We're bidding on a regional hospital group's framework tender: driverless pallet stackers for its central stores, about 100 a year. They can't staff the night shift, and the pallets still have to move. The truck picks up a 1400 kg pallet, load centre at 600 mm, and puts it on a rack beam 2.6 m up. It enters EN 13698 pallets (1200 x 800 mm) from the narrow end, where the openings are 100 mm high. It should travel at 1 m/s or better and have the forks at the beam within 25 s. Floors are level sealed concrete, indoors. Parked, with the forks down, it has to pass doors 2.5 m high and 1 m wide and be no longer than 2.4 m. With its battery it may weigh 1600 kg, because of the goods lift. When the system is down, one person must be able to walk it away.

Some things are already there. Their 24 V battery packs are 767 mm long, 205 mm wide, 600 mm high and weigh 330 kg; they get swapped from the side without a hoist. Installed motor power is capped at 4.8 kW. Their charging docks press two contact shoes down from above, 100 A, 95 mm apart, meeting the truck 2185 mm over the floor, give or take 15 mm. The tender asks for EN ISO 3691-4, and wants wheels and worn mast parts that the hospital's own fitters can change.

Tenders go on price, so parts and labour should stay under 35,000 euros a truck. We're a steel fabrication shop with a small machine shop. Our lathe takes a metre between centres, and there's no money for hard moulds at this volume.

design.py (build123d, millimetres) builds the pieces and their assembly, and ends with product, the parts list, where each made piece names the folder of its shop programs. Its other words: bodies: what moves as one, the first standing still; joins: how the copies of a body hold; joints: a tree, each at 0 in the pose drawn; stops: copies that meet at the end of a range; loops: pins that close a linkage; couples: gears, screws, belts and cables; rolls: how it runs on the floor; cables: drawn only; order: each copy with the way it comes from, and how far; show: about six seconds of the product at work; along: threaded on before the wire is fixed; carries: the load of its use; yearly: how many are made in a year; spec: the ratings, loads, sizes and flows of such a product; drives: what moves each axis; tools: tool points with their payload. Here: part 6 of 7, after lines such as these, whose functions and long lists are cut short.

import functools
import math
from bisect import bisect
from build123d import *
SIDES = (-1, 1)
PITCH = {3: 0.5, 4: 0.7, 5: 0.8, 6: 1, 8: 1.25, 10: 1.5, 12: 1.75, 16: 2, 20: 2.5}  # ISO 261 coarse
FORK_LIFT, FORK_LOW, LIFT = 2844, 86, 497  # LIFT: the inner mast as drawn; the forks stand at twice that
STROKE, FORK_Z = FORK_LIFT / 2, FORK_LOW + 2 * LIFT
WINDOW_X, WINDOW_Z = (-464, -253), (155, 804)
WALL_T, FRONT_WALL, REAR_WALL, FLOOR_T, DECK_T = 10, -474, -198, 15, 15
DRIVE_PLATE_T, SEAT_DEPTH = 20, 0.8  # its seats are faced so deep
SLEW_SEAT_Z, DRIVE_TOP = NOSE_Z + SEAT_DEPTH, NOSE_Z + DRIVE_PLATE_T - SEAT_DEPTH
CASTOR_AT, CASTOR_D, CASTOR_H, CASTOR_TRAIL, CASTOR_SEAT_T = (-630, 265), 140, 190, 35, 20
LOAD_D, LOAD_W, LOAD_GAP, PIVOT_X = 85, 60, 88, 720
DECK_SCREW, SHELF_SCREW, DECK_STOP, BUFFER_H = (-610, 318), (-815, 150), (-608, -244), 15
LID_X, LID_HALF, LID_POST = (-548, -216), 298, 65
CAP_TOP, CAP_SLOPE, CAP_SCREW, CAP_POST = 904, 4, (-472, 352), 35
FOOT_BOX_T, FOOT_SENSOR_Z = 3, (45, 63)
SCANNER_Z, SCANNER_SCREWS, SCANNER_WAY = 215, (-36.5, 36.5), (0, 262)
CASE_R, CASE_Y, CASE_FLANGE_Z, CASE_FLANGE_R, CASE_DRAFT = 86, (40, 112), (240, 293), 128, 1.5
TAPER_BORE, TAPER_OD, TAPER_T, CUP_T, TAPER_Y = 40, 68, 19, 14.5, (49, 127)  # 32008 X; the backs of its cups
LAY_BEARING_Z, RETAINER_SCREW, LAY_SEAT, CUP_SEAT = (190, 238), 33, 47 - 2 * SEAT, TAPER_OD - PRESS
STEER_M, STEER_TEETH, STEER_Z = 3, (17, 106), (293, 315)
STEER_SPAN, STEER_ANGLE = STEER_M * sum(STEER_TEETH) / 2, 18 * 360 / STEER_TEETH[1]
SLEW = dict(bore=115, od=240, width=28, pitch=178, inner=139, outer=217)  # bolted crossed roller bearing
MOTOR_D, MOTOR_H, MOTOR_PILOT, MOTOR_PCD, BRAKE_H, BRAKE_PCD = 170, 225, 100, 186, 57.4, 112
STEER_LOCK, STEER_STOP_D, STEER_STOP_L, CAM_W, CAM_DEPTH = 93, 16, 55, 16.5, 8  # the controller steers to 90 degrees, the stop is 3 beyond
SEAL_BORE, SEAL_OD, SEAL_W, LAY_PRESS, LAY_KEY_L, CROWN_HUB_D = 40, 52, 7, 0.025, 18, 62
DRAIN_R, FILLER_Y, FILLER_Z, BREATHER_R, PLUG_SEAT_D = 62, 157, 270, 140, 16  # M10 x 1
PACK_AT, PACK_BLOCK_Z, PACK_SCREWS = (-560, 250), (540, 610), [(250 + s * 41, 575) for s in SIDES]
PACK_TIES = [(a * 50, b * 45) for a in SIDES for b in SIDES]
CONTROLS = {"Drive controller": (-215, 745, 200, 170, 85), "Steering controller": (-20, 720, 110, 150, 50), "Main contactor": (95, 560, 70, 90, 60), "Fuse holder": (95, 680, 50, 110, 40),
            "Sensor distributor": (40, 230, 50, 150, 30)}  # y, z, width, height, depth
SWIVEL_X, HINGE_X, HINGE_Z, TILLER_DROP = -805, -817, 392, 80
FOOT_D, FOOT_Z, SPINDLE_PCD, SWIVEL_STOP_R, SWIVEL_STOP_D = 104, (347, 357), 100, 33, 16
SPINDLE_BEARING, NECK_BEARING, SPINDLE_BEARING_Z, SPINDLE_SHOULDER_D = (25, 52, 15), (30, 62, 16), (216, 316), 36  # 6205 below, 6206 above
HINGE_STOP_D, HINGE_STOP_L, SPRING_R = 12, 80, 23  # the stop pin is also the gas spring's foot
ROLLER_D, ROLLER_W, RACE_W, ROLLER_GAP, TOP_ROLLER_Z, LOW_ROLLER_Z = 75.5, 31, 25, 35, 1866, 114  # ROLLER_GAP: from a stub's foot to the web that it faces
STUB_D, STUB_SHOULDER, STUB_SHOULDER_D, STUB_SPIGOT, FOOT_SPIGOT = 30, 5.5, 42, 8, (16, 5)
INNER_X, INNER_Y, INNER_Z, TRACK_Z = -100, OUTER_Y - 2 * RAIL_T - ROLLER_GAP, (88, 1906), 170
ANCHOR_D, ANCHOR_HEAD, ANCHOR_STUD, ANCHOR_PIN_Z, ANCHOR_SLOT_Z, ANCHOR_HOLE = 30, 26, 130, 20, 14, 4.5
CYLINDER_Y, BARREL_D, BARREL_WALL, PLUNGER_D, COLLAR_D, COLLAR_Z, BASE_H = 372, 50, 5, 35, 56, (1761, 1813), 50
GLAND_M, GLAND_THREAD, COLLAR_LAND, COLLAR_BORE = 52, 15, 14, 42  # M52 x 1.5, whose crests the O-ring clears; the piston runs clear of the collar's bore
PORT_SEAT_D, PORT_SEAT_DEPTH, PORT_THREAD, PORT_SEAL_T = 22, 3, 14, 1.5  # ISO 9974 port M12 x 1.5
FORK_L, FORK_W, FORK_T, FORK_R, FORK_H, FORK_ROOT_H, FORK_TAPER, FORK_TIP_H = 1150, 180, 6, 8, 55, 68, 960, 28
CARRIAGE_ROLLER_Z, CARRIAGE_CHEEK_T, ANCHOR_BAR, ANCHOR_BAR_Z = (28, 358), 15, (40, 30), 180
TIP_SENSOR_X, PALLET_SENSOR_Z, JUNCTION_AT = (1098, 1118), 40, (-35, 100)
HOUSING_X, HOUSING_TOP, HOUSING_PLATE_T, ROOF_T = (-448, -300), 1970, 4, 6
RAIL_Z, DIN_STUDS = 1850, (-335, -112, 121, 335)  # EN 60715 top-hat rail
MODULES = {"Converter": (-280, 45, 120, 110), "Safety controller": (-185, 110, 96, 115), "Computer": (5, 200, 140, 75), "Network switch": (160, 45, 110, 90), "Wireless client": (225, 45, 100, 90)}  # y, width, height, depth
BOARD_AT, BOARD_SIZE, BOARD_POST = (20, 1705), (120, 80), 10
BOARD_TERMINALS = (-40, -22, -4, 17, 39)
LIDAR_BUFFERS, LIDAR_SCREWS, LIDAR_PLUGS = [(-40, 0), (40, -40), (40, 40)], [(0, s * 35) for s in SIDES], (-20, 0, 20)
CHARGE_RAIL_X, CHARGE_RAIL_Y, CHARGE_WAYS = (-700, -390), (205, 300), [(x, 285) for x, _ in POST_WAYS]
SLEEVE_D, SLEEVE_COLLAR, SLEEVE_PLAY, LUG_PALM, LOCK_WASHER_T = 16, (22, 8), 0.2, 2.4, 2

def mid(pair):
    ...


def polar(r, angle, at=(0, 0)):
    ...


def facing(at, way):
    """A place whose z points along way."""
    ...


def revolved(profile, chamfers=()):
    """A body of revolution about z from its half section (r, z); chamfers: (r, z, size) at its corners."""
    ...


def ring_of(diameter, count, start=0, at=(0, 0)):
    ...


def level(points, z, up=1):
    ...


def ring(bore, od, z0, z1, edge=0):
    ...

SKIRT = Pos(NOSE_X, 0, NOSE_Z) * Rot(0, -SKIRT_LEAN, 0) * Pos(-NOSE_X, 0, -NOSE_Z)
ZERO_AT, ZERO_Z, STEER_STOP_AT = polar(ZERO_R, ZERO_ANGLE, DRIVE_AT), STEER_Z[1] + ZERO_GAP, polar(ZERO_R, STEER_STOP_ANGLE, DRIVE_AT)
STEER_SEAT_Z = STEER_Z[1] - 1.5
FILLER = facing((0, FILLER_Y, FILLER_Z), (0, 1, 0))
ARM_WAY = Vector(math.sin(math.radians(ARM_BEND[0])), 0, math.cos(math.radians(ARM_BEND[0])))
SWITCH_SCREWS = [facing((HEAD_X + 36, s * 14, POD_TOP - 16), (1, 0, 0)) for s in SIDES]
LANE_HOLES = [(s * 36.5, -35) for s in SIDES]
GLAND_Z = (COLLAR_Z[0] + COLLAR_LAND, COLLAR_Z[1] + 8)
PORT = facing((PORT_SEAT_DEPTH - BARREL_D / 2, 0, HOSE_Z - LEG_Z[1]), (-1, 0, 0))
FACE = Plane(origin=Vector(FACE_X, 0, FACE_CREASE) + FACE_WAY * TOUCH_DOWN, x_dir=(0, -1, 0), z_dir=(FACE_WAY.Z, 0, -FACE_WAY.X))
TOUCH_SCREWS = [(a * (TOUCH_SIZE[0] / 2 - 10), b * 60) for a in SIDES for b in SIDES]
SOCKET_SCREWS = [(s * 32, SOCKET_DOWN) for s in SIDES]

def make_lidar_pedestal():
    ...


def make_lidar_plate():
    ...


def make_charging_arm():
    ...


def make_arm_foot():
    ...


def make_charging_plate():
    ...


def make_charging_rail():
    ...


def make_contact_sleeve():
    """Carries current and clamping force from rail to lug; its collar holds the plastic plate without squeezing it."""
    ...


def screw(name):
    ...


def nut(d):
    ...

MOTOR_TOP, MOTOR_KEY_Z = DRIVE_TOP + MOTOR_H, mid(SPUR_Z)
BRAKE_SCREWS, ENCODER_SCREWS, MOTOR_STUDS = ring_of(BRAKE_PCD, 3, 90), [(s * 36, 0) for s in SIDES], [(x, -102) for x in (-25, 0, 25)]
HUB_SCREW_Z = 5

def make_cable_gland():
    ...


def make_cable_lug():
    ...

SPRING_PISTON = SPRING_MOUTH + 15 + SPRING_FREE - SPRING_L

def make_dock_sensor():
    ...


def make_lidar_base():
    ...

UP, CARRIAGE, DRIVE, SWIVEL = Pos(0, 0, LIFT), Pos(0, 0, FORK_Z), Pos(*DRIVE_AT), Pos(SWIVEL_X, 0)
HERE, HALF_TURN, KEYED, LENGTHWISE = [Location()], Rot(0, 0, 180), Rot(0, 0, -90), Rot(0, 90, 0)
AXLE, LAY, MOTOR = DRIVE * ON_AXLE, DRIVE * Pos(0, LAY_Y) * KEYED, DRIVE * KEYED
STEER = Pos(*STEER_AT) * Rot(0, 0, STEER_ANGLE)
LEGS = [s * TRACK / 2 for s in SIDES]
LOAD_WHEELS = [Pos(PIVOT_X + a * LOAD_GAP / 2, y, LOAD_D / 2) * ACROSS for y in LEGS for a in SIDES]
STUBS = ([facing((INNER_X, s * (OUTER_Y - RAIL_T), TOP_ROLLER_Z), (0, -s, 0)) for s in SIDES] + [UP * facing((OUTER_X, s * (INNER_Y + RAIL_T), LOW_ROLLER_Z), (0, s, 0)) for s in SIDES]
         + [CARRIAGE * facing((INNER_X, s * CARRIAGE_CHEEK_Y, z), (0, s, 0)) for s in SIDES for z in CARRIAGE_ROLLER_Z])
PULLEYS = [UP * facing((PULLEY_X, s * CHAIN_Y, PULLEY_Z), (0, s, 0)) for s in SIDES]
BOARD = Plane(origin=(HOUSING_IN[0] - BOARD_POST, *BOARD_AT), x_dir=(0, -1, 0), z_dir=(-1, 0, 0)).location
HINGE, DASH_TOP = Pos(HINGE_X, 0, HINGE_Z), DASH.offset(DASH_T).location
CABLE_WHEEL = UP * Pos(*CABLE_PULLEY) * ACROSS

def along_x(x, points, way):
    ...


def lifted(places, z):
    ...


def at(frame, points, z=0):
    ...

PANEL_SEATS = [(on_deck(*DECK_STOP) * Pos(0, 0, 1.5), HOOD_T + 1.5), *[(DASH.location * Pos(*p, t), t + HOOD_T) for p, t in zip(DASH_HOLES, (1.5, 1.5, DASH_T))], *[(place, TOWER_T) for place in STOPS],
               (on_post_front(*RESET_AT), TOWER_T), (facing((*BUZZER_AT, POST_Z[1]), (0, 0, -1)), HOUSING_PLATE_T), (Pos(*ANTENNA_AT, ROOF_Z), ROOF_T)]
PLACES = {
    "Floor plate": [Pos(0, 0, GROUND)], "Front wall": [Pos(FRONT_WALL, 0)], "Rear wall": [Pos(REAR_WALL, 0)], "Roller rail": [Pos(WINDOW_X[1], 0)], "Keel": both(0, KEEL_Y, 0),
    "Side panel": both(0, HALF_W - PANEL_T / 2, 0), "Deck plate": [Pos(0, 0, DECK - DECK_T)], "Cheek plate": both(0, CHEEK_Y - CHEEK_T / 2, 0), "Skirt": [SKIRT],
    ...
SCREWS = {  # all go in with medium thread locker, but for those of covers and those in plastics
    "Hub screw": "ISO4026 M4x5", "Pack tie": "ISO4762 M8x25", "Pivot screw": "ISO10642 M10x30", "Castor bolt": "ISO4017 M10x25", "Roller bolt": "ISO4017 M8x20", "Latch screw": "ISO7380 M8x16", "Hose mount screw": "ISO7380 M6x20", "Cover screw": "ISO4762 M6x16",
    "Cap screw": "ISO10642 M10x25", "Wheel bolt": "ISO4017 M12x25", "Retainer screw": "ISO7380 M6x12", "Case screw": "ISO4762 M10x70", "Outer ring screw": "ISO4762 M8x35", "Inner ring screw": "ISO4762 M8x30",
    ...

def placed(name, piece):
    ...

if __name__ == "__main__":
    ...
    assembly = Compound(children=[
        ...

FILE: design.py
        *placed("Spot screw", screw(SCREWS["Spot screw"])),  # Spot screw
        *placed("Lidar pedestal", make_lidar_pedestal()),  # Lidar pedestal
        *placed("Roof screw", screw(SCREWS["Roof screw"])),  # Roof screw
        *placed("Lidar plate", make_lidar_plate()),  # Lidar plate
        *placed("Lidar plate screw", screw(SCREWS["Lidar plate screw"])),  # Lidar plate screw
        *placed("Buffer nut", nut(6)),  # Buffer nut
        *placed("Charging plate nut", nut(5)),  # Charging plate nut
        *placed("Lidar base", make_lidar_base()),  # Lidar base
        *placed("Lidar collar", revolved([(0, 42), (48, 42), (48, 58), (40, 70), (0, 70)])),  # Lidar collar
        *placed("Lidar window", revolved([(0, 70), (33, 70), (30, 118), (0, 118)])),  # Lidar window
        *placed("Lidar cap", revolved([(0, 118), (36, 118), (36, 125), (30, 127), (0, 127)])),  # Lidar cap
        *placed("Lidar screw", screw(SCREWS["Lidar screw"])),  # Lidar screw
        *placed("Arm foot", make_arm_foot()),  # Arm foot
        *placed("Charging arm", make_charging_arm()),  # Charging arm
        *placed("Cable gland", make_cable_gland()),  # Cable gland
        *placed("Dock sensor", make_dock_sensor()),  # Dock sensor
        *placed("Dock sensor screw", screw(SCREWS["Dock sensor screw"])),  # Dock sensor screw
        *placed("Charging plate", make_charging_plate()),  # Charging plate
        *placed("Charging plate screw", screw(SCREWS["Charging plate screw"])),  # Charging plate screw
        *placed("Charging rail", make_charging_rail()),  # Charging rail
        *placed("Charging stud", screw(SCREWS["Charging stud"])),  # Charging stud
        *placed("Contact sleeve", make_contact_sleeve()),  # Contact sleeve
        *placed("Cable lug", make_cable_lug()),  # Cable lug
        *placed("Contact washer", ring(8.1, 14.8, 0, LOCK_WASHER_T)),  # Contact washer
        *placed("Charging nut", nut(8)),  # Charging nut
    ])

BLUE, BLACK, DARK, STEEL, ZINC = "#1c2fb0 paint", "#2b2c2e paint", "#2f3032 plastic", "ground steel", "zinc steel"
S235, S355, C45, GEAR_STEEL, TURNING = "mild steel S235", "structural steel S355", "steel C45", "alloy steel 42CrMo4", "free-cutting steel 11SMnPb30"
MADE = [
    (S355, BLUE, "Floor plate, Front wall, Rear wall, Roller rail, Keel, Side panel, Deck plate, Battery keeper, Cheek plate, Skirt, Nose plate, Drive plate, Drive ledge, Castor seat, Hood tab, Cross member, Leg, Leg cheek, Leg nose"),
    (S355, BLACK, "Outer rail, Roller plate, Stub plate, Mast tie, Top tie, Guard bar, Near inner rail, Far inner rail, Mast track, Inner tie, Head lug, Mast head, Head rib, Pulley lug, Cable pulley lug, Cylinder base, Cylinder barrel, Cylinder collar, "
                  "Carriage plate, Backrest, Plate edge, Carriage cheek, Heel block, Anchor bar, Fork, Fork tip, Clevis plate, Arm root, Rocker"),
    ("high-strength steel S690QL", BLACK, "Fork web, Heel plate, Carriage stay"),
    (S355, STEEL, "Roller stub, Top stub, Foot stub"), ("phosphor bronze", "bronze", "Thrust pad"), (GEAR_STEEL, BLACK, "Spindle"),
    (S235, BLACK, "Cylinder guard, Cylinder strap, Lane bracket, Tiller arm, Side rail, Front foot box, Rear foot box, Scanner guard, Guard bumper, Guard roof, Guard tie, Scanner mount, Near post, Far post, Post gusset, Post foot, Post rib, Near post cover, Far post cover, "
                  "Housing shell, Housing floor, Housing roof, Housing face, Face cheek, Lidar pedestal, Lidar plate, Arm foot, Charging arm, Battery latch, Window cover"),
    (S235, ZINC, "Bearing retainer, Castor shim"), (S235, STEEL, "Slewing shim"), ("steel DC01", "steel", "Cover shim"),
    (TURNING, ZINC, "Shaft cap, Bearing spacer, Outer spacer, Gear spacer, Post spacer, Rail spacer, Cable pulley axle, Spindle housing, Eye spacer, Grip bar"),
    (C45, "blackened steel", "Wheel axle, Rocker pivot, Hinge pin, Chain pulley, Pulley pin, Case cover, Centring ring"),
    (GEAR_STEEL, "blackened steel", "Wheel shaft, Steering gear, Chain anchor"), ("case-hardening steel 16MnCr5", STEEL, "Motor pinion, Lay gear, Steering pinion"),
    ("ductile iron", "grey paint", "Gear case"), ("cast iron", "cast iron", "Gland, Guide piston"), ("hardened shaft steel", "chrome", "Plunger"),
    ("ABS", DARK, "Hood, Battery lid, Near side cap, Far side cap"), ("ABS", "#1c2fb0 plastic", "Near corner cover, Far corner cover"), ("acrylic", "#141416 plastic", "Dashboard, Dashboard rim"),
    ("ASA", "#1f2022 plastic", "Tiller head, Tiller grip, Near foot cover, Far foot cover"), ("PC", "clear", "Mast guard"), ("acetal (POM)", "black plastic", "Cable pulley"), ("PP", "#2fae96 plastic", "Charging plate"),
    ("copper", "copper", "Charging rail, Contact sleeve"), ("FR4", "green plastic", "Signal board"),
]


def female(d, places, depth, pitch=None):
    """Tapped holes that run down from each place."""
    return [{"male": False, "d": d, "pitch": pitch or PITCH[d], "from": list(p.position), "to": list((p * Pos(0, 0, -depth)).position)} for p in places]


def male(d, z0, z1, pitch=None):
    return [{"male": True, "d": d, "pitch": pitch or PITCH[d], "from": [0, 0, z0], "to": [0, 0, z1]}]


def unit(name, *parts):
    """A bought unit; each part: name, material, finish, grams, and its threads if it has any."""
    return {p[0]: {"bought": name, "material": p[1], "finish": p[2], "grams": p[3], **({"threads": p[4]} if len(p) > 4 else {})} for p in parts}


ORANGE, YELLOW, RED, GREY, PU = "#f0602a plastic", "#f2c500 plastic", "#d8341e plastic", "grey plastic", "#9a8c7c rubber"
PANEL_THREAD = male(22, 0, -16, 1.5)
pieces = {name: {"folder": name.lower().replace(" ", "_"), "material": material, "finish": finish} for material, finish, names in MADE for name in names.split(", ")}
pieces["Cylinder collar"]["threads"] = female(GLAND_M, [Pos(0, 0, COLLAR_Z[1] - COLLAR_Z[0])], GLAND_THREAD, 1.5) + female(8, along_x(-COLLAR_D / 2, [(0, COLLAR_LAND / 2)], -1), (COLLAR_D - COLLAR_BORE) / 2, 1)
pieces["Case cover"]["threads"] = female(10, [Pos(0, DRAIN_R, CASE_Y[1] + 8)], 11, 1)
pieces["Gear case"]["threads"] = female(10, [FILLER], 9, 1)
pieces["Steering gear"]["threads"] = female(10, [Pos(0, BREATHER_R, STEER_Z[1])], STEER_Z[1] - STEER_Z[0], 1)
pieces["Drive plate"]["threads"] = female(12, [Pos(*ZERO_AT, DRIVE_PLATE_T)], DRIVE_PLATE_T, 1)
pieces["Cylinder base"]["threads"] = female(12, [PORT], PORT_THREAD, 1.5)
pieces["Arm foot"]["threads"] = female(20, level(CHARGE_WAYS, HOUSING_PLATE_T), HOUSING_PLATE_T, 1.5)
pieces["Chain anchor"]["threads"] = male(16, -ANCHOR_STUD, -9)
pieces["Gland"]["threads"] = male(GLAND_M, COLLAR_Z[1] - GLAND_Z[0] - GLAND_THREAD, COLLAR_Z[1] - GLAND_Z[0] - 3, 1.5)
pieces |= {name: {"bought": size} for name, size in SCREWS.items()}
pieces |= {name: {"bought": size} for size, names in {
    "ISO4032 M16": "Setting nut, Anchor nut, Lock nut", "ISO4032 M5": "Dashboard nut, DIN rail nut, Charging plate nut", "ISO4032 M6": "Buffer nut", "ISO4032 M8": "Charging nut", "STUD M5x10": "DIN rail stud",
    "BEARING 6204": "Lay inner ring, Lay outer ring", "BEARING 6205": "Spindle inner ring, Spindle outer ring",
    "ORING 44.4x2": "Gland O-ring", "DIN6799 3.2": "Anchor circlip", "ISO7089 M6": "Cover washer"}.items() for name in names.split(", ")}

for bought in (
    unit("polyurethane load wheel 85 x 60, bore 20, two sealed ball bearings 6204, 700 kg", ("Load wheel hub", "steel", STEEL, 300), ("Load wheel core", "steel", "blackened steel", 720), ("Load tyre", "polyurethane", PU, 210)),
    unit("heavy swivel castor, top plate 135 x 110, 140 x 50 polyurethane, 600 kg", ("Castor plate", "steel", ZINC, 1150), ("Castor fork", "steel", ZINC, 1900), ("Castor wheel", "polyurethane on cast iron", "#a5713a rubber", 2100)),
    unit("polyurethane drive wheel 230 x 70, 5 holes on 80, 1100 kg", ("Drive wheel centre", "cast iron", "cast iron", 4400), ("Drive tyre", "polyurethane", "#a5713a rubber", 1150)),
    unit("conveyor roller 40 x 211, tapped M8, 160 kg", ("Battery roller", "steel", ZINC, 650, female(8, [facing((0, 0, s * (WINDOW_X[1] - WINDOW_X[0]) / 2), (0, 0, s)) for s in SIDES], 15))),
    unit("lithium traction battery 24 V 200 Ah in a ballasted steel tray, with protection circuit, thermistors, lit start button, 350 A plug, a data plug for CAN and charge enable, and a charge plug behind its own relay and 125 A fuse",
         ("Battery", "steel", "#3c3d3c paint", 329000), ("Battery button", "PC", "#38c080 plastic", 10), ("Battery plug", "PC", RED, 700), ("Charge plug", "PC", GREY, 250), ("Data plug", "PA6", DARK, 40)),
    *[unit(f"hardened dowel pin {d} m6 x {length}, steel, ISO 8734", (name, "hardened steel, 60 HRC", STEEL, grams))
      for name, d, length, grams in (("Case dowel", 8, 28, 11), ("Steering stop", STEER_STOP_D, STEER_STOP_L, 86), ("Swivel stop", SWIVEL_STOP_D, 22, 34), ("Hinge stop", HINGE_STOP_D, HINGE_STOP_L, 70), ("Spring pin", 8, 60, 23))],
    unit("hardened anchor pin 4.45 x 33 for leaf chain LL08, headed, grooved for DIN 6799", ("Anchor pin", "hardened steel, 48 HRC", "blackened steel", 5)),
    unit("slotted spring pin ISO 8752 5 x 40, heavy duty, 17.54 kN", ("Axle pin", "spring steel", "blackened steel", 3.7)),
    unit("screw plug DIN908 M10x1, steel, hexagon socket 5", ("Oil plug", S235, ZINC, 7.3, male(10, -1.5, -8, 1))), unit("flat sealing ring DIN 7603 10 x 14 x 1, copper, for M10", ("Plug ring", "copper, annealed", "copper", 0.6)),
    unit("taper screw plug DIN906 M8x1, steel, hexagon socket 4", ("Bleed plug", S235, ZINC, 2.6, male(8, 0, -8, 1))),
    unit("knurled steel rivet nut M5 with a low head, as set in a 3 mm wall", ("Rivet nut", "steel", ZINC, 1.6, female(5, [Pos(0, 0, -4.3)], 5.5))),
    unit("cable tie mount, tapped M6", ("Hose mount", "PA6", DARK, 3, female(6, HERE, 13))),
    unit("cable tie mount 66, tapped M4", ("Post cable mount", "PA6", DARK, 10, female(4, level([(s * 26, 0) for s in SIDES], 0), 10))),
    unit("cable tie mount 40, tapped M4", ("Housing cable mount", "PA6", DARK, 6, female(4, level([(s * 13, 0) for s in SIDES], 0), 10))),
    unit("shaft seal 40 x 52 x 7, NBR", ("Shaft seal", "rubber NBR", "black rubber", 12)), unit("shaft seal 48 x 62 x 7, NBR", ("Wheel seal", "rubber NBR", "black rubber", 16)),
    unit("breather plug M10 x 1 with sintered filter", ("Breather", "brass", "brass", 14, male(10, -1.5, -8, 1))),
    unit("cylindrical roller bearing NJ 204 E, 20 x 47 x 14, static 22 kN", ("Pinion inner ring", "bearing steel", STEEL, 60), ("Pinion outer ring", "bearing steel", STEEL, 52)),
    unit("taper roller bearing 32008 X, 40 x 68 x 19", ("Taper cup", "bearing steel", STEEL, 100), ("Taper cone", "bearing steel", STEEL, 175)),
    unit("shim ring 40 x 50 x 0.5, steel, DIN 988", ("Crown shim", "steel", STEEL, 2.8)), unit("shim ring 20 x 28 x 0.5, steel, DIN 988", ("Pinion shim", "steel", STEEL, 1.2)),
    unit("bevel gear set, module 2.25, 12 to 60 teeth, case-hardened, pinion on its shaft", ("Bevel pinion", "case-hardening steel 16MnCr5", STEEL, 330), ("Crown wheel", "case-hardening steel 16MnCr5", STEEL, 1580)),
    *[unit(f"parallel key DIN6885 A {size}, steel C45", (name, C45, STEEL, grams)) for name, size, grams in (("Crown key", "12 x 8 x 36", 25), ("Lay key", "6 x 6 x 18", 5), ("Short key", "6 x 6 x 14", 4), ("Pinion key", "5 x 5 x 20", 4), ("Steering key", "6 x 6 x 20", 5))],
    *[unit(f"shaft circlip DIN 471 {size}", (name, "spring steel", "blackened steel", grams)) for name, size, grams in (("Gear circlip", "20 x 1.2", 1.3), ("Pinion circlip", "16 x 1", 0.7), ("Large circlip", "25 x 1.2", 1.9))],
    unit("bolted crossed roller bearing 115 x 240 x 28, static 135 kN", ("Slewing outer ring", "bearing steel", STEEL, 3971), ("Slewing inner ring", "bearing steel", STEEL, 2829, female(8, level(ring_of(SLEW["inner"], 12), SLEW["width"]), SLEW["width"]))),
    unit("AC traction motor 24 V 1.5 kW, 7.8 N m at 1850 rpm, 20 N m peak", ("Motor stator", "steel", "aluminium", 14500, female(6, level(BRAKE_SCREWS, MOTOR_TOP), 16)), ("Motor rotor", "steel", STEEL, 7500)),
    unit("spring-applied brake 16 N m, 24 V 30 W, bore 20, 128 x 57.4, flange", ("Brake body", "steel", ZINC, 3200, female(4, level(ENCODER_SCREWS, BRAKE_H), 8)), ("Brake rotor", "steel", "blackened steel", 255)),
    unit("hollow-shaft safety encoder 58, PL d, 1024 lines, two outputs, bore 20", ("Motor encoder", "aluminium", DARK, 180), ("Encoder hub", "steel", STEEL, 90, female(4, along_x(15, [(0, HUB_SCREW_Z)], 1), 5))),
    unit("planetary gear motor 24 V 300 W with a two-output safety encoder, 40 to 1, 65 rpm, 30 N m, 60 N m peak", ("Steering motor", "steel", BLACK, 5200), ("Steering shaft", "steel", STEEL, 450)),
    unit("inductive safety sensor M12 x 1, flush, range 2 mm, 24 V, PL d", ("Zero switch", "brass", "chrome", 30, male(12, 59, 0, 1))), unit("thin nut M12 x 1", ("Zero switch nut", "brass", "chrome", 4, female(12, [Pos(0, 0, 4)], 4, 1))),
    unit("hydraulic power unit: gear pump 8 l/min, 20 MPa, check valve, relief valve, 24 V proportional lowering valve and 4 l tank with breather, filled", ("Pump block", "aluminium", "aluminium", 4500,
         female(10, along_x(FRONT_WALL, PACK_SCREWS, 1), 18) + female(8, at(Pos(*PACK_AT), PACK_TIES, PACK_BLOCK_Z[1]), 20)), ("Oil tank", "HDPE", "white plastic", 4200), ("Tank clamp", "stainless steel", "stainless steel", 40)),
    unit("DC pump motor 24 V 3 kW", ("Pump motor", "steel", BLACK, 11500)),
    unit("safety I/O distributor 24 V, twelve M12 sockets", ("Sensor distributor", "PBT", YELLOW, 260)),
    unit("hydraulic tee block, 250 bar", ("Hose tee", "steel", ZINC, 600)),
    unit("hose burst valve M12 x 1.5, 250 bar", ("Burst valve", "steel", ZINC, 50, male(12, -2, -12, 1.5))), unit("bonded seal M12, 12.7 x 18 x 1.5, nitrile, 400 bar", ("Port seal", "steel", ZINC, 1.1)),
    unit("AC traction and pump controller 24 V, 200 A and 270 A, CAN, with brake and valve outputs and safe torque off", ("Drive controller", "aluminium", DARK, 3200)),
    unit("steering controller 24 V 45 A, CAN, with safe torque off", ("Steering controller", "aluminium", DARK, 900)),
    unit("main contactor 24 V 250 A, 600 A for 30 s, with mirror contact", ("Main contactor", "PBT", DARK, 640)), unit("fuse holder with 250 A, 50 A and 10 A fuses", ("Fuse holder", "PBT", GREY, 180)),
    unit("hollow-shaft angle sensor, bore 25, two channels", ("Angle sensor", "PBT", DARK, 70), ("Angle sensor hub", "steel", STEEL, 60, female(4, along_x(16, [(0, HUB_SCREW_Z)], 1), 3.5))),
    unit("through-shaft angle sensor 24 V, absolute, two channels, PL d, for a 6 mm shaft with a flat", ("Tilt sensor", "PBT", DARK, 18), ("Tilt sensor hub", "PBT", GREY, 3)),
    unit("sealed ball bearing 6206, 30 x 62 x 16, static 11.2 kN", ("Neck inner ring", "bearing steel", STEEL, 70), ("Neck outer ring", "bearing steel", STEEL, 130)),
    unit("wrapped composite bush 20 x 23 x 10", ("Hinge bush", "steel with PTFE", "bronze", 7.5)), unit("wrapped composite bush 25 x 28 x 30", ("Pulley bush", "steel with PTFE", "bronze", 28)),
    unit("wrapped composite bush 22 x 25 x 15", ("Pivot bush", "steel with PTFE", "bronze", 12)),
    unit("gas spring 10/22 with eyes 12 and 8, length 205, stroke 50, 1200 N", ("Gas spring rod", "steel", "chrome", 90), ("Gas spring tube", "steel", BLACK, 150)),
    unit("tiller switch unit 24 V, CAN, bore 14: butterfly throttle, lift, lower, horn and belly button", ("Switch case", "PA6", DARK, 320, female(4, lifted(SWITCH_SCREWS, -11), 10)), ("Belly button", "PA6", ORANGE, 45), ("Butterfly", "PA6", ORANGE, 35)),
    unit("mast roller 30 x 75.5 x 31, cylindrical rollers, coned tread, sealed, static 55 kN", ("Roller race", "bearing steel", STEEL, 255), ("Mast roller", "bearing steel", STEEL, 580)),
    unit("shim ring 30 x 42 x 0.5, steel, DIN 988", ("Pad shim", "steel", STEEL, 2.7)),
    unit("rod seal 35 x 43 x 6, polyurethane", ("Rod seal", "TPU", "blue rubber", 3)), unit("rod wiper 35 x 43 x 5, NBR", ("Wiper", "rubber NBR", "black rubber", 3)),
    unit("safety draw-wire encoder, 2 m, 24 V, PL d", ("Draw-wire encoder", "aluminium", "#4f9fe0 paint", 650)),
    unit("lane scanner 24 V 6 W, Ethernet", ("Lane scanner", "aluminium", "#55575a paint", 700, female(5, level(LANE_HOLES, 0, -1), 10))),
    unit("photoelectric fork-tip sensor 24 V", ("Tip sensor", "ABS", DARK, 25, female(4, level([(x, 0) for x in TIP_SENSOR_X], -FORK_T), 8))),
    unit("photoelectric pallet sensor M18 x 1, 24 V", ("Pallet sensor", "brass", "blackened steel", 60, male(18, 0, -45, 1))), unit("thin nut M18 x 1", ("Pallet sensor nut", "brass", "chrome", 8, female(18, [Pos(0, 0, 4)], 4, 1))),
    unit("sensor junction box, four M8 sockets", ("Junction box", "PBT", DARK, 70)),
    unit("rubber buffer 20 x 30, M6 male and female", ("Tall buffer", "rubber NR", "black rubber", 22, male(6, 0, -8) + female(6, [Pos(0, 0, 2 * BUFFER_H)], 13))),
    unit("rubber buffer 16 x 15, M6 male and female", ("Buffer", "rubber NR", "black rubber", 12, male(6, 0, -8) + female(6, [Pos(0, 0, BUFFER_H)], 13))),
    unit("ribbed push-in cable bush for a 22 mm hole", ("Cable bush", "rubber EPDM", "black rubber", 2)), unit("ribbed push-in cable bush for a 12 mm hole", ("Small cable bush", "rubber EPDM", "black rubber", 1)),
    unit("cable gland M20 x 1.5, long thread, cable 7 to 13 mm, nylon, IP68", ("Cable gland", "PA6", DARK, 13, male(20, 0, -15, 1.5))),
    unit("bare ring terminal 35 mm2, M8", ("Cable lug", "copper, tinned", "tin", 11.1)), unit("spring lock washer M8, DIN 127 B, 8.1 x 14.8 x 2", ("Contact washer", "spring steel", ZINC, 1.6)),
    unit("panel gasket 22 x 38 x 1.5", ("Stop gasket", "rubber EPDM", "black rubber", 1)),
    unit("hexagon standoff M6 x 35, male and female", ("Cap post", "steel", ZINC, 23, male(6, 0, -10) + female(6, [Pos(0, 0, CAP_POST)], 13))),
    unit("rubber washer 6 x 14 x 4", ("Hood washer", "rubber EPDM", "black rubber", 1)),
    unit("hexagon standoff M6 x 65, male and female", ("Lid post", "steel", ZINC, 42, male(6, 0, -10) + female(6, [Pos(0, 0, LID_POST)], 13))),
    unit("hexagon standoff M3 x 10, male and female", ("Board post", "brass", "brass", 2, male(3, 0, -4) + female(3, [Pos(0, 0, BOARD_POST)], 8))),
    unit("photoelectric foot sensor 24 V", ("Foot sensor", "zinc", "#27405e paint", 120, female(4, level([(0, z - mid(FOOT_SENSOR_Z)) for z in FOOT_SENSOR_Z], 0), 8))),
    unit("safety laser scanner, 270 degrees, PL d, 24 V 8 W", ("Scanner body", "aluminium", YELLOW, 1000, female(5, along_x(0, [(y, 0) for y in SCANNER_SCREWS], -1), 10)), ("Scanner optics", "PC", "#101012 plastic", 200)),
    unit("emergency stop button 22 mm, 42 mm head, 2 NC", ("Deck stop", "PA6", RED, 70, PANEL_THREAD)), unit("emergency stop button 22 mm, 33 mm head, 2 NC", ("Tower stop", "PA6", RED, 60, male(22, 0, -30, 1.5))),
    unit("yellow collar for a 22 mm stop button", ("Stop collar", "PA6", YELLOW, 12)), unit("key selector switch 22 mm, 24 V", ("Key switch", "PA6", DARK, 70, PANEL_THREAD)),
    unit("diagnostic socket 22 mm with cap", ("Diagnostic socket", "PA6", DARK, 30, PANEL_THREAD)), unit("battery and hour display 24 V, CAN, 22 mm stem", ("Dash display", "PC", "#30404f plastic", 90, PANEL_THREAD)),
    unit("lit push button 22 mm, green, 24 V", ("Reset button", "PA6", "#38c080 plastic", 40, PANEL_THREAD)), unit("panel buzzer 22 mm, 24 V 20 mA", ("Buzzer", "PA6", DARK, 25, PANEL_THREAD)),
    unit("panel nut M22 x 1.5", ("Panel nut", "PA6", DARK, 2, female(22, HERE, 5, 1.5))), unit("document clip 104", ("Document clip", "steel", "blackened steel", 70)),
    unit("10 inch touch panel 24 V 12 W", ("Touchscreen", "aluminium", "aluminium", 1700, female(4, level(TOUCH_SCREWS, 0, -1), 7)), ("Touchscreen glass", "glass", "#c9dcea plastic", 110)),
    unit("thread-forming screw for plastics 6 x 30, socket head", ("Grip screw", "steel", ZINC, 7, male(6, 0, -30, -2.7))),
    unit("USB service socket", ("Service socket", "ABS", DARK, 60, female(4, level([(u, 0) for u, _ in SOCKET_SCREWS], 0, -1), 8))), unit("top-hat rail EN 60715 35 x 7.5 x 700", ("DIN rail", "steel", ZINC, 240)),
    unit("isolated DC/DC converter 24 V to 24 V 240 W, rail clip", ("Converter", "aluminium", "aluminium", 750)), unit("safety controller 24 V, PL e, with I/O and motion modules, rail clip", ("Safety controller", "PC", YELLOW, 650)),
    unit("fanless industrial computer 24 V 35 W with CAN, rail clip", ("Computer", "aluminium", "aluminium", 1900)), unit("Ethernet switch 24 V, 8 ports, rail clip", ("Network switch", "PC", GREY, 350)),
    unit("wireless client 24 V, 2.4 and 5 GHz, antenna socket, rail clip", ("Wireless client", "PC", GREY, 330)),
    unit("stub antenna for 2.4 and 5 GHz, M22 x 1.5 stud with gasket, 50 ohm lead", ("Antenna", "ASA", "#161618 plastic", 120, PANEL_THREAD)),
    unit("photoelectric dock sensor 24 V, for a reflector on the charger", ("Dock sensor", "ABS", "#4f9fe0 plastic", 20)),
    unit("LED spot lamp 24 V 10 W", ("Spot lamp", "aluminium", "#161618 paint", 480, female(8, HERE, 14)), ("Red lens", "PC", "#d01818 plastic", 30), ("Blue lens", "PC", "#4050ff plastic", 30)),
    unit("360 degree navigation lidar 24 V 10 W, Ethernet", ("Lidar base", "aluminium", "#2fae96 paint", 500, female(5, level(LIDAR_SCREWS, 0, -1), 10)), ("Lidar collar", "ABS", "#1c1c1e plastic", 150),
         ("Lidar window", "acrylic", "#8e2416 plastic", 120), ("Lidar cap", "ABS", "#1c1c1e plastic", 30)),
):
    pieces |= bought


def copies(*names):
    """Copies by name: "Leg" stands for all of them."""
    return [c for name in names for c in ([f"{name}-{k + 1}" for k in range(len(PLACES[name]))] if name in PLACES else [name])]


def named(text):
    return copies(*text.split(", "))


def place_of(copy):
    name, number = copy.rsplit("-", 1)
    return PLACES[name][int(number) - 1]


def pairs(kind, *texts):
    """Joins from "A + B": copy for copy, or each of the longer list with its share of the shorter."""
    out = []
    for text in texts:
        a, b = map(named, text.split(" + "))
        count = max(len(a), len(b))
        out += [[a[k * len(a) // count], b[k * len(b) // count], kind] for k in range(count)]
    return out


def some(name, first, last):
    return ", ".join(f"{name}-{k}" for k in range(first, last + 1))


def put(text, way=None, travel=None):
    step = {"put": named(text)}
    return [step | {"from": list(way), "travel": travel} if way else step]


def each(text, way, travel):
    """One step a copy; way is that of the first and turns round across the truck for the far side."""
    side = lambda copy: 1 if place_of(copy).position.Y < 0 else -1
    return [{"put": [c], "from": [way[0], way[1] * side(c), way[2]], "travel": travel} for c in named(text)]


def fit(text, travel=None, sense=1):
    """Copies that go in along their own axis; those of one kind and direction share a step."""
    steps = {}
    for c in named(text):
        name = c.rsplit("-", 1)[0]
        way = tuple(round(sense * v, 4) + 0 for v in Plane(place_of(c)).z_dir)
        steps.setdefault((name, way), {"put": [], "from": list(way), "travel": travel or int(SCREWS[name].split("x")[1]) + 2})["put"].append(c)
    return list(steps.values())


def group(name, *steps):
    return [{"group": name, "steps": sum(steps, [])}]


def via(text, *path):
    return [{"put": named(text), "path": [list(p) for p in path]}]


X, Y, Z, BACK, NEAR, DOWN = (1, 0, 0), (0, 1, 0), (0, 0, 1), (-1, 0, 0), (0, -1, 0), (0, 0, -1)
SIGN, OUT, AWAY = {1: -1, 2: 1}, (0, -900, 0), (-600, 0, 0)  # OUT: through the battery window
ON_STUB = ("Roller race", "Pad shim", "Thrust pad", "Pad screw")


def rollers(*numbers):
    """Each roller with its shim, pad and screw."""
    return [step for k in numbers for step in put(f"Roller race-{k}, Mast roller-{k}", tuple(Plane(STUBS[k - 1]).z_dir), 30) + fit(f"Pad shim-{k}, Thrust pad-{k}", 10) + fit(f"Pad screw-{k}")]


bodies = {
    "frame": ["Floor plate-1"],
    "steering": named("Gear case, Case cover, Cover shim, Oil plug, Breather, Plug ring, Cover screw, Wheel seal, Shaft seal, Taper cup, Pinion outer ring, Outer spacer, Lay outer ring, Bearing retainer, Retainer screw, Steering gear, Case dowel, Case screw, Slewing outer ring, Outer ring screw"),
    "drive wheel": named("Wheel shaft, Taper cone, Crown shim, Crown wheel, Crown key, Shaft cap, Cap screw, Drive wheel centre, Drive tyre, Wheel bolt"),
    "layshaft": named("Bevel pinion, Pinion shim, Pinion inner ring, Lay inner ring, Bearing spacer, Gear spacer, Lay gear, Lay key, Gear circlip-1"),
    "motor rotor": named("Motor rotor, Motor pinion, Pinion key, Pinion circlip, Short key, Brake rotor, Encoder hub, Hub screw-1"),
    "steering pinion": named("Steering shaft, Steering pinion, Steering key, Gear circlip-2"),
    "inner mast": named("Near inner rail, Far inner rail, Mast track, Inner tie, Head lug, Mast head, Head rib, Head screw, Plunger screw, Plunger, Guide piston, Piston screw, Pulley lug, Pulley pin, Large circlip-2, Large circlip-3, Cable pulley lug, "
                        "Cable pulley axle, Cable pulley screw, Lane bracket, Lane bracket screw, Lane scanner, Lane scanner screw, Foot stub") + [f"{name}-{k}" for name in ON_STUB for k in (3, 4)],
    "carriage": named("Carriage plate, Backrest, Plate edge, Carriage cheek, Carriage stay, Heel block, Anchor bar, Fork, Fork tip, Fork web, Heel plate, Tip sensor, Tip sensor screw, Pallet sensor, Pallet sensor nut, Junction box, Junction screw")
    + named("Roller stub") + [f"{name}-{k}" for name in ON_STUB for k in (5, 6, 7, 8)] + [f"{name}-{k}" for name in ("Chain anchor", "Anchor pin", "Anchor circlip", "Setting nut", "Anchor nut", "Lock nut") for k in (3, 4)],
    **{f"chain pulley {k}": [f"Chain pulley-{k}", f"Pulley bush-{k}"] for k in (1, 2)}, "cable pulley": ["Cable pulley-1"], **{f"mast roller {k}": [f"Mast roller-{k}"] for k in range(1, 9)},
    **{f"rocker {k}": [f"{name}-{n}" for name in ("Rocker", "Rocker pivot", "Pivot screw", "Wheel axle", "Load wheel hub") for n in (2 * k - 1, 2 * k)] + named(some("Axle pin", 4 * k - 3, 4 * k)) for k in (1, 2)},
    **{f"load wheel {k}": [f"Load wheel core-{k}", f"Load tyre-{k}"] for k in (1, 2, 3, 4)}, "castor fork": ["Castor fork-1"], "castor wheel": ["Castor wheel-1"],
    "tiller foot": named("Spindle, Spindle inner ring, Neck inner ring, Large circlip-1, Swivel stop, Angle sensor hub, Hub screw-2, Clevis plate, Hinge bush, Hinge stop, Eye spacer, Tilt sensor, Tilt sensor screw, Near foot cover, Far foot cover, Foot cover screw"),
    "tiller": named("Tiller arm, Arm root, Hinge pin, Tilt sensor hub, Spring pin, Tiller head, Tiller grip, Grip bar, Grip screw, Neck screw, Rivet nut, Switch case, Belly button, Butterfly, Switch screw"),
    "gas spring rod": ["Gas spring rod-1"], "gas spring tube": ["Gas spring tube-1"],
}


def joint(name, on, moves, place, axis, kind="hinge", **more):
    return {"name": name, "type": kind, "on": on, "moves": moves, "at": list(place.position), "axis": list(axis), **more}


joints = [
    joint("steering", "frame", "steering", DRIVE * Pos(0, 0, STEER_Z[1] + SLEW["width"] / 2), Z, range=[-STEER_LOCK, STEER_LOCK]),
    joint("traction", "steering", "drive wheel", AXLE * Pos(0, 0, mid(TAPER_Y)), Y),
    joint("layshaft", "steering", "layshaft", LAY * Pos(0, 0, mid(LAY_BEARING_Z)), Z),
    joint("motor rotor", "steering", "motor rotor", MOTOR * Pos(0, 0, STEER_SEAT_Z - SEAL_W / 2), Z),
    joint("steering pinion", "frame", "steering pinion", STEER * Pos(0, 0, DRIVE_TOP + 20), Z),
    joint("lift", "frame", "inner mast", Pos(INNER_X, 0, TOP_ROLLER_Z), Z, "slide", range=[-LIFT, STROKE - LIFT]),
    joint("forks", "inner mast", "carriage", CARRIAGE * Pos(INNER_X, 0, mid(CARRIAGE_ROLLER_Z)), Z, "slide", range=[-LIFT, STROKE - LIFT]),  # has no stops of its own: through the chains, its travel ends with the inner mast's
    *[joint(f"mast roller {k}", ("frame", "inner mast", "carriage", "carriage")[(k - 1) // 2], f"mast roller {k}", STUBS[k - 1] * Pos(0, 0, STUB_SHOULDER + RACE_W / 2), Y) for k in range(1, 9)],
    *[joint(f"chain pulley {k}", "inner mast", f"chain pulley {k}", PULLEYS[k - 1], Y) for k in (1, 2)], joint("cable pulley", "inner mast", "cable pulley", CABLE_WHEEL, Y),
    *[joint(f"rocker {k}", "frame", f"rocker {k}", Pos(PIVOT_X, LEGS[k - 1], LOAD_D / 2), Y, range=[-4, 4]) for k in (1, 2)],  # follows the floor and has no stop of its own
    *[joint(f"load wheel {k}", f"rocker {(k + 1) // 2}", f"load wheel {k}", LOAD_WHEELS[k - 1], Y) for k in (1, 2, 3, 4)],
    joint("castor swivel", "frame", "castor fork", Pos(*CASTOR_AT, CASTOR_H - 20), Z), joint("castor wheel", "castor fork", "castor wheel", PLACES["Castor wheel"][0], Y),
    joint("tiller swivel", "frame", "tiller foot", SWIVEL * Pos(0, 0, mid(SPINDLE_BEARING_Z)), Z, range=[-90, 90]),
    joint("tiller hinge", "tiller foot", "tiller", HINGE, NEAR, range=[0, TILLER_DROP], holds_by="hand"),  # let go, the gas spring raises it to its stop
    joint("gas spring eye", "tiller foot", "gas spring rod", PLACES["Gas spring rod"][0], Y),
    joint("gas spring", "gas spring rod", "gas spring tube", PLACES["Gas spring rod"][0] * Pos(0, 0, SPRING_PISTON), Plane(PLACES["Gas spring rod"][0]).z_dir, "slide"),
]

joins = [
    # MAG welds: fillets in corners, seams where two edges lie flush; the legs' bevelled butts are welded through and dressed
    *pairs("weld", "Front wall + Floor plate", "Rear wall + Floor plate", "Roller rail + Floor plate", "Side panel + Front wall", "Side panel + Rear wall", "Deck plate + Side panel", "Deck plate + Front wall", "Battery keeper + Rear wall", "Battery keeper + Deck plate", "Cheek plate + Front wall",
           "Skirt + Cheek plate", "Nose plate + Skirt", "Drive ledge + Front wall", "Drive ledge-1, Drive ledge-2 + Cheek plate", "Castor seat + Front wall", "Castor seat + Cheek plate-2", "Hood tab + Cheek plate",
           "Keel + Floor plate", "Keel + Front wall", "Keel + Rear wall", "Keel + Cross member", "Cross member + Rear wall", "Cross member + Side panel", "Leg + Cross member", "Leg cheek + Leg", "Leg cheek + Leg nose",
           "Roller plate + Outer rail", "Mast tie-1 + Outer rail", "Mast tie-2 + Outer rail", "Top tie + Outer rail", "Guard bar + Outer rail", "Cylinder guard + Outer rail", "Top stub + Stub plate",
           *[f"{name} + Near inner rail, Far inner rail" for name in ("Mast track", "Inner tie-1", "Inner tie-2", "Foot stub")],
           "Head lug + Mast head", "Pulley lug + Mast head", "Head rib + Mast head", "Head rib + Pulley lug", "Head rib + Head lug", "Cable pulley lug + Mast head", "Cylinder base + Cylinder barrel", "Cylinder collar + Cylinder barrel",
           "Backrest + Carriage plate", "Plate edge + Carriage plate", "Carriage cheek + Carriage plate", "Carriage stay + Carriage plate", "Carriage stay + Carriage cheek", "Fork web + Carriage stay", "Heel plate + Fork web", "Heel plate + Carriage plate", "Heel block + Heel plate", "Heel block + Carriage plate", "Anchor bar + Carriage cheek", "Fork + Carriage plate", "Fork web + Carriage plate", "Fork web + Fork", "Fork tip + Fork",
           "Roller stub + Carriage cheek", "Clevis plate + Spindle", "Arm root + Tiller arm", "Front foot box + Side rail", "Rear foot box + Side rail",
           "Guard roof + Scanner guard", "Guard bumper + Scanner guard", "Guard tie + Guard bumper, Scanner guard", "Scanner mount + Scanner guard", "Post foot + Near post, Far post", "Post rib + Near post, Far post", "Post gusset + Near post, Far post", "Housing shell + Near post, Far post", "Housing floor + Housing shell",
           "Housing roof + Housing shell", "Face cheek + Housing face", "Charging arm + Arm foot"),
    *pairs("press", "Axle pin + Rocker", "Wheel seal + Gear case", "Shaft seal + Steering gear", "Centring ring + Drive plate", "Steering stop + Drive plate", "Lay gear + Bevel pinion", "Crown wheel + Wheel shaft", "Taper cup + Gear case, Case cover",
           "Taper cone + Wheel shaft", "Pinion inner ring, Lay inner ring + Bevel pinion", "Pinion outer ring, Lay outer ring + Gear case", "Case dowel + Gear case", "Spindle outer ring, Neck outer ring + Spindle housing",
           "Spindle inner ring, Neck inner ring + Spindle", "Swivel stop + Spindle", "Hinge bush + Clevis plate", "Hinge stop + Clevis plate", "Hinge pin + Arm root", "Spring pin + Tiller arm", "Roller race + Top stub, Foot stub, Roller stub", "Pulley bush + Chain pulley", "Pivot bush + Leg cheek", "DIN rail stud + Housing shell",
           "Cable bush + Skirt, Housing shell, Housing shell, Housing roof", "Small cable bush + Side panel, Side rail, Side rail, Housing floor, Housing floor, Housing roof"),
    *pairs("clamp", ", ".join(MODULES) + " + DIN rail"),  # by their own clips
    *pairs("snap", "Gear circlip + Bevel pinion, Steering shaft", "Pinion circlip + Motor rotor", "Large circlip + Spindle, Pulley pin", "Anchor circlip + Anchor pin"),
    *pairs("crimp", "Rivet nut + Tiller arm"),  # set from outside
    *pairs("glue", "Touchscreen glass + Touchscreen"),  # as sold
    *pairs("glue", "Dashboard rim + Dashboard"),  # acrylic cement
    *pairs("rests", "Battery + Battery roller"),  # between the two latches, under the keepers
]

order = sum([
    # each weldment is painted before anything is fitted to it; the parts of a bought unit go in as one
    put("Floor plate"), put("Front wall", BACK, 50), put("Keel", Z, 50), put("Roller rail", Z, 200), put("Rear wall", X, 150), put("Cross member", X, 150), put("Drive ledge", BACK, 50), put("Castor seat", BACK, 300),
    each("Cheek plate", NEAR, 50), each("Side panel", NEAR, 50), put("Nose plate", BACK, 220), put("Skirt", BACK, 200), put("Battery keeper", Z, 200), put("Deck plate", Z, 50), put("Hood tab", Z, 50), put("Leg", X, 50), put("Leg cheek", Z, 80), put("Leg nose", X, 50),
    via("Drive plate", (0, 0, 20), AWAY), via("Drive plate screw", (0, 0, 60), AWAY),
    fit("Pivot bush", 20), fit("Cable bush-1", 15), *[via(f"Small cable bush-{k}", (0, -10 * SIGN[k], 0), (0, 0, 100), (500, 0, 0)) for k in (1, 2)],
    *[group(f"bogie {k}", put(f"Rocker-{2 * k - 1}"), put(f"Wheel axle-{2 * k - 1}, Wheel axle-{2 * k}", Y, 30),
            *[put(f"Load wheel hub-{n}, Load wheel core-{n}, Load tyre-{n}", Y, 100) for n in (2 * k - 1, 2 * k)], put(f"Rocker-{2 * k}", Y, 30), fit(some("Axle pin", 4 * k - 3, 4 * k), 45)) + put(f"@bogie {k}", Z, 100) for k in (1, 2)],
    fit("Rocker pivot", 25), fit("Pivot screw"), put("Castor shim", DOWN, 200), put("Castor plate, Castor fork, Castor wheel", DOWN, 200), *[via(f"Castor bolt-{k}, Castor bolt-{k + 2}", (0, 0, -40), (0, 16 * SIGN[k], 0), (0, 0, -200)) for k in (1, 2)],
    put("Battery roller", Z, 100), via(some("Roller bolt", 1, 4), (-22, 0, 0), (0, 0, -200)), via(some("Roller bolt", 5, 8), (22, 0, 0), (0, 0, 250), (-130, 0, 0), OUT),
    via("Sensor distributor", (-10, 0, 0), (0, 0, -350)), via(some("Controller screw", 13, 14), (-40, 0, 0), (0, 0, -350)), via("Zero switch", (0, 0, 60), (-500, 0, 0)), via("Zero switch nut", (0, 0, 35), (-500, 0, 0)),
    put("Drive controller", BACK, 60), fit(some("Controller screw", 1, 4)), put("Hose tee", Z, 150), fit("Tee screw"),
    group("layshaft", put("Bevel pinion"), put("Pinion shim-1", Z, 110), put("Pinion inner ring, Pinion outer ring", Z, 110), put("Bearing spacer, Outer spacer", Z, 100), put("Lay inner ring, Lay outer ring", Z, 60)),
    group("drive unit", put("Gear case"), put("Wheel seal", NEAR, 20), put("Taper cup-1, Taper cone-1", Y, 120), put("Wheel shaft", NEAR, 130), put("Crown shim", Y, 80), put("@layshaft", Z, 150), via("Crown key", (8, 0, 0), (0, 100, 0)), put("Crown wheel", Y, 100),
          put("Taper cup-2, Taper cone-2", Y, 60), put("Shaft cap", Y, 40), fit("Cap screw"), put("Cover shim", Y, 40), put("Case cover", Y, 60), fit("Cover screw"), put("Bearing retainer", Z, 60), fit("Retainer screw"), put("Pinion shim-2", Z, 60), put("Gear spacer", Z, 60),
          via("Lay key", (0, -8, 0), (0, 0, 50)), put("Lay gear", Z, 50), put("Gear circlip-1", Z, 20), put("Case dowel", Z, 30), put("Steering gear", Z, 30), fit("Case screw"), fit("Shaft seal, Plug ring, Oil plug, Breather", 12),
          put("Slewing outer ring, Slewing inner ring", Z, 30), fit("Outer ring screw"), put("Slewing shim", Z, 20), put("Drive wheel centre, Drive tyre", NEAR, 60), fit("Wheel bolt")),
    put("Centring ring", DOWN, 360), put("Steering stop", DOWN, 380), put("@drive unit", DOWN, 360), fit("Inner ring screw"),
    group("traction motor", put("Motor stator, Motor rotor"), put("Pinion key", NEAR, 20), put("Motor pinion", DOWN, 40), put("Pinion circlip", DOWN, 20)),
    group("steering motor", put("Steering motor, Steering shaft"), put("Steering key", (*polar(1, STEER_ANGLE), 0), 20), put("Steering pinion", DOWN, 40), put("Gear circlip-2", DOWN, 20)),
    via("@traction motor", (0, 0, 130), (-300, 0, 0)), via("@steering motor", (0, 0, 90), (-300, 0, 0)), fit(some("Motor screw", 1, 4)), via(some("Motor screw", 5, 8), (0, 0, 260), (-400, 0, 0)),
    put("Short key", NEAR, 20), put("Brake body, Brake rotor", Z, 90), fit("Brake screw"), put("Motor encoder, Encoder hub", Z, 50), fit("Encoder screw, Hub screw-1"),
    group("power pack", put("Pump block, Oil tank, Tank clamp"), put("Pump motor", Z, 30), fit("Pack tie")), put("@power pack", BACK, 400), via("Pump screw", (100, 0, 0), OUT),
    put("Steering controller, Main contactor, Fuse holder", BACK, 60), fit(some("Controller screw", 5, 12)),
    group("scanner guard", put("Scanner guard"), put("Guard bumper", DOWN, 30), put("Guard tie, Scanner mount", X, 50), put("Guard roof", Z, 30), put("Scanner body-1, Scanner optics-1", DOWN, 200), fit("Front scanner screw")), put("@scanner guard", BACK, 50), via("Guard screw", Plane(SKIRT).x_dir * 24, (30, 0, -350)),
    group("tiller bearing", put("Spindle housing"), put("Spindle inner ring, Spindle outer ring", DOWN, 20), put("Neck inner ring, Neck outer ring", Z, 20)), via("@tiller bearing", (0, 0, -60), (30, 0, -300)), fit("Housing screw"),
    group("tiller foot", put("Spindle"), put("Clevis plate", Z, 20), fit("Hinge bush", 20), put("Swivel stop", DOWN, 25)), put("@tiller foot", Z, 170), put("Large circlip-1", DOWN, 40),
    put("Angle sensor, Angle sensor hub", DOWN, 40), fit("Angle sensor screw"), via("Hub screw-2", (12, 0, 0), (0, 0, -300)),
    group("carriage", put("Carriage plate"), put("Backrest", Z, 30), put("Plate edge", BACK, 30), put("Fork web", X, 60), put("Heel plate", X, 60), put("Fork", Z, 100), put("Fork tip", DOWN, 60), put("Carriage stay, Heel block", BACK, 40), put("Carriage cheek", BACK, 40), put("Anchor bar", BACK, 60),
          fit("Roller stub", 35), rollers(5, 6, 7, 8),
          put("Tip sensor", DOWN, 50), fit("Tip sensor screw"), fit("Pallet sensor", 60), fit("Pallet sensor nut", 45), put("Junction box", BACK, 30), fit("Junction screw")),
    group("inner mast", put("Near inner rail"), put("Inner tie", BACK, 30), put("Far inner rail", X, 30), each("Mast track", NEAR, 30), fit("Foot stub", 30), rollers(3, 4)),
    *[group(f"top roller {k}", put(f"Stub plate-{k}"), fit(f"Top stub-{k}", 15), rollers(k)) for k in (1, 2)],
    group("mast", put("Outer rail-1"), put("Mast tie, Top tie, Guard bar", BACK, 30), put("Outer rail-2", X, 30), put("Roller plate", X, 130), each("Cylinder guard", NEAR, 30)),
    put("@mast", X, 150), via("Mast bolt", (-150, 0, 0), OUT), put("@inner mast", Z, 1400), put("@carriage", Z, 1450),
    put("Scanner body-2, Scanner optics-2", X, 150), via("Rear scanner screw", (-150, 0, 0), OUT),
    *[group(f"gland {k}", put(f"Gland-{k}"), *[put(f"{name}-{k}", way, 45) for name, way in (("Rod seal", DOWN), ("Wiper", Z), ("Gland O-ring", DOWN))])
      + group(f"plunger {k}", put(f"Plunger-{k}"), put(f"Guide piston-{k}", DOWN, 30), fit(f"Piston screw-{k}"))
      + group(f"cylinder {k}", put(f"Cylinder barrel-{k}"), put(f"Cylinder base-{k}", DOWN, 30), put(f"Cylinder collar-{k}", Z, 30), fit(f"Port seal-{k}, Burst valve-{k}, Bleed plug-{k}", 18), put(f"@plunger {k}", Z, 1020), put(f"@gland {k}", Z, 640))
      + via(f"@cylinder {k}", (0, 0, 800), (0, 100 * SIGN[k], 0)) for k in (1, 2)],
    *[put(f"@top roller {k}", Z, 600) for k in (1, 2)], fit("Stub plate screw"),
    each("Cylinder strap", NEAR, 70), fit("Strap screw"), *[via(f"Hose mount-{k}", (0, 0, 200), (0, 100 * SIGN[k], 0)) for k in (1, 2)], fit("Hose mount screw"),
    *[group(f"anchor {k}", put(f"Chain anchor-{k}"), put(f"Anchor pin-{k}", NEAR, 38), put(f"Anchor circlip-{k}", BACK, 8), put(f"Setting nut-{k}", DOWN, 120)) + put(f"@anchor {k}", Z, 130) for k in (1, 2, 3, 4)], fit("Anchor nut, Lock nut", 75),
    *[group(f"pulley {k}", put(f"Chain pulley-{k}"), put(f"Pulley bush-{k}", Y, 35)) for k in (1, 2)],
    group("mast head", put("Mast head"), put("Head rib", DOWN, 30), put("Pulley lug, Head lug", DOWN, 90), put("Cable pulley lug", Z, 30), put("@pulley 1", DOWN, 90), put("@pulley 2", DOWN, 90),
          *[via(f"Pulley pin-{k}", (0, -62 * SIGN[k], 0), (0, 0, -200)) + via(f"Large circlip-{k + 1}", (0, 8 * SIGN[k], 0), (0, 0, -200)) for k in (1, 2)],
          put("Cable pulley", Z, 60), put("Cable pulley axle", Y, 30), fit("Cable pulley screw")),
    group("lane scanner", put("Lane bracket"), fit("Lane scanner", 20), fit("Lane scanner screw")),
    put("@mast head", Z, 120), fit("Head screw, Plunger screw"), put("@lane scanner", BACK, 100), fit("Lane bracket screw"), put("Draw-wire encoder", BACK, 30), fit("Draw-wire screw"),
    via("Window cover", (0, -5, 0), (0, 0, -300), (15, -380, 0), (0, 0, 600)), *[via(f"Window cover screw-{k}", (0, 0, -300), (-100 * SIGN[k], 0, 0), (0, 200, 0)) for k in (1, 2)],
    put("Battery, Battery button, Battery plug, Charge plug, Data plug", NEAR, 820), *[via(f"Battery latch-{k}", (0, 0, 120), (0, 40 * SIGN[k], 0)) for k in (1, 2)], fit("Latch screw"),
    fit("Cap post", 15), *[via(f"{name} side cap", (0, 12 * s, 3), (0, 0, 60), AWAY) for name, s in zip(("Near", "Far"), SIDES)], fit("Hood washer-5, Hood washer-6", 15), fit("Hood screw-5, Hood screw-6"), fit("Post spacer", 50),
    via("Mast guard", (-2, 0, 0), (0, 0, 21), AWAY), fit(some("Cover washer", 1, 4), 10), fit("Mast guard screw"),
    group("modules", put("DIN rail"), *[put(name, Y, 700) for name in MODULES]),
    group("tower", put("Housing shell"), put("Housing floor", BACK, 160), put("Housing roof", Z, 30), put("Near post, Far post", DOWN, 30), put("Post gusset", X, 20), each("Post foot, Post rib", Y, 100),
          fit(some("Cable bush", 2, 4) + ", Small cable bush-9", 15), via("Small cable bush-7, Small cable bush-8", (0, 0, 15), AWAY), fit("Stop collar", 20), fit("Tower stop, Reset button, Buzzer, Antenna", 60), fit("Panel nut-8, Panel nut-9", 42, -1),
          *[via(f"Panel nut-{k + 4}", (0, -150 * SIGN[k], 0), AWAY) for k in (1, 2)], via("Panel nut-7", Plane(PANEL_SEATS[6][0]).z_dir * -40, (0, 150, 0), AWAY), fit("Document clip", 10), fit("Clip screw"),
          *[via(f"Post cable mount-{k}", (0, -150 * SIGN[k], 0), AWAY) for k in (1, 2)], fit("Housing cable mount", 15, -1), fit("Cable mount screw"), put("Spot lamp-1, Red lens", DOWN, 30), put("Spot lamp-2, Blue lens", DOWN, 30), fit("Spot screw"),
          fit("DIN rail stud", 12, -1), put("@modules", BACK, 160), fit("DIN rail nut", 10), fit("Board post", 10), fit("Signal board", 150), fit("Board screw")),
    put("@tower", Z, 30), *[via(some("Post bolt", 2 * k - 1, 2 * k), (0, 0, 150), (0, -120 * SIGN[k], 0), AWAY) for k in (1, 2)], put("Near post cover", Y, 40), put("Far post cover", NEAR, 40), fit("Post cover screw"),

    group("face", put("Housing face"), each("Face cheek", NEAR, 20), put("Touchscreen, Touchscreen glass", tuple(FACE.z_dir), 50), fit("Service socket", 10), fit("Touchscreen screw")), put("@face", BACK, 60), fit("Face screw"),
    put("Lidar pedestal", Z, 20), group("charging arm", put("Arm foot"), put("Charging arm", Z, 20), fit("Cable gland, Dock sensor", 20), fit("Dock sensor screw")), put("@charging arm", Z, 20), fit("Roof screw"), fit("Buffer-3, Buffer-4, Buffer-5", 15), via("Buffer nut", (0, 0, -20), AWAY),
    put("Charging plate", Z, 20), fit("Charging plate screw"), via("Charging plate nut", (0, 0, -20), AWAY), put("Charging rail", Z, 10), fit("Charging stud"),
    *[via(name, (0, 0, -50), AWAY) for name in ("Contact sleeve", "Cable lug", "Contact washer", "Charging nut")],
    put("Lidar plate", Z, 20), fit("Lidar plate screw"), put("Lidar base, Lidar collar, Lidar window, Lidar cap", Z, 10), via("Lidar screw", (0, 0, -60), AWAY),
    via("Lid post", (0, 0, 60), AWAY), fit("Tall buffer, Buffer-1, Buffer-2", 15), via("Battery lid", (-4, 0, 2), (0, 0, 80), AWAY), via(some("Cover washer", 9, 12), (0, 0, 20), AWAY), via("Lid screw", (0, 0, 20), AWAY),
    group("hood", put("Hood"), fit("Dashboard, Dashboard rim", 50), fit("Dashboard screw"), fit("Dashboard nut", 15), fit("Stop gasket", 10), fit("Deck stop, Key switch, Diagnostic socket, Dash display", 50), fit("Panel nut-1, Panel nut-2, Panel nut-3, Panel nut-4", 45, -1)),
    via("@hood", (0, 0, 110), (-400, 0, 0)), fit(some("Hood washer", 1, 4), 15), fit(some("Hood screw", 1, 4)), put("Near corner cover", NEAR, 30), put("Far corner cover", Y, 30), fit(some("Cover washer", 5, 8), 20), fit("Corner screw"),
    group("tiller", put("Tiller arm"), put("Arm root", DOWN, 60), put("Gas spring rod, Gas spring tube", DOWN, 200), put("Spring pin", NEAR, 65), fit("Rivet nut", 12), put("Tiller head", tuple(ARM_WAY), 80), fit("Neck screw"),
          put("Switch case, Belly button, Butterfly", Z, 80), fit("Switch screw"), put("Grip bar", NEAR, 180), put("Tiller grip-1", NEAR, 50), put("Tiller grip-2", Y, 50), fit("Grip screw")),
    put("@tiller", Z, 80), put("Hinge pin", NEAR, 95), put("Eye spacer", BACK, 40), put("Hinge stop", NEAR, 85), put("Tilt sensor, Tilt sensor hub", NEAR, 20), fit("Tilt sensor screw"),
    via("Near foot cover", (0, -30, 0), (0, 0, 130), AWAY), via("Far foot cover", (0, 30, 0), (0, 0, 130), AWAY), *[via(f"Foot cover screw-{k}", (0, 0, 110), (0, 20 * SIGN[k], 0), AWAY) for k in (1, 2)],
    *[group(f"side rail {k}", put(f"Side rail-{k}"), each(f"Front foot box-{k}, Rear foot box-{k}", NEAR, 20), fit(f"Small cable bush-{k + 2}, Small cable bush-{k + 4}", 10), put(f"Foot sensor-{2 * k - 1}, Foot sensor-{2 * k}", X, 60), fit(some("Foot sensor screw", 4 * k - 3, 4 * k)))
      + fit(f"Rail spacer-{k}", 20) + put(f"@side rail {k}", (0, SIGN[k], 0), 30) for k in (1, 2)], fit("Long rail screw, Rail screw"),
], [])


def cable(d, finish, *corners):
    """A cable through corners (x, y, z) or (x, y, z, body), rounded to 3.3 diameters where there is room."""
    points, on = [Vector(c[:3]) for c in corners], [c[3] if len(c) > 3 else "frame" for c in corners]
    ways = [(b - a).normalized() for a, b in zip(points, points[1:])]
    legs = [0] + [3.3 * d * math.tan(math.radians(a.get_angle(b)) / 2) for a, b in zip(ways, ways[1:])] + [0]
    room = [min(1, (b - a).length / max(u + v, 1e-9)) for a, b, u, v in zip(points, points[1:], legs, legs[1:])]
    through = [(on[0], points[0], ways[0])]
    for k in range(1, len(ways)):
        leg = legs[k] * min(room[k - 1], room[k])
        through += [(on[k], points[k] - ways[k - 1] * leg, ways[k - 1]), (on[k], points[k] + ways[k] * leg, ways[k])]
    through.append((on[-1], points[-1], ways[-1]))
    through = through[:1] + [b for a, b in zip(through, through[1:]) if (b[1] - a[1]).length > 0.5]
    return {"d": d, "finish": finish, "through": [[body, [round(v, 1) for v in p], [round(v, 3) for v in way]] for body, p, way in through]}


def on(body, *corners):
    return [(*c, body) for c in corners]


def face_of(name, y, z):
    """A socket on a unit in the motor bay."""
    return FRONT_WALL - CONTROLS[name][4], y, z


def under(name, y=0, x=-345):
    """A socket under a module on the rail."""
    return x, MODULES[name][0] + y, RAIL_Z - MODULES[name][2] / 2


def link(d, a, b, z, finish=None):
    """A lead that hangs from one socket to another, down to z."""
    return cable(d, finish or LEAD, a, (*a[:2], z), (*b[:2], z), b)


def to_distributor(k, z):
    """From height z down through the drive plate's window into the distributor's side."""
    y, socket = 112 + 10 * k, 275 - 15 * k
    return [(-516, y, z), (-516, y, 335), (-490, y, 305), (-490, y, socket), (-490, CONTROLS["Sensor distributor"][0] + 23, socket)]


def terminal(k):
    """The mouth of a terminal block on the signal board."""
    return tuple((BOARD * Pos(BOARD_TERMINALS[k], -BOARD_SIZE[1] / 2 + 3, 5)).position)


def behind(seat, depth, *steps):
    """From the back of a panel device, straight on by each step."""
    return [tuple((PANEL_SEATS[seat][0] * Pos(0, 0, -depth - step)).position) for step in (0, *steps)]
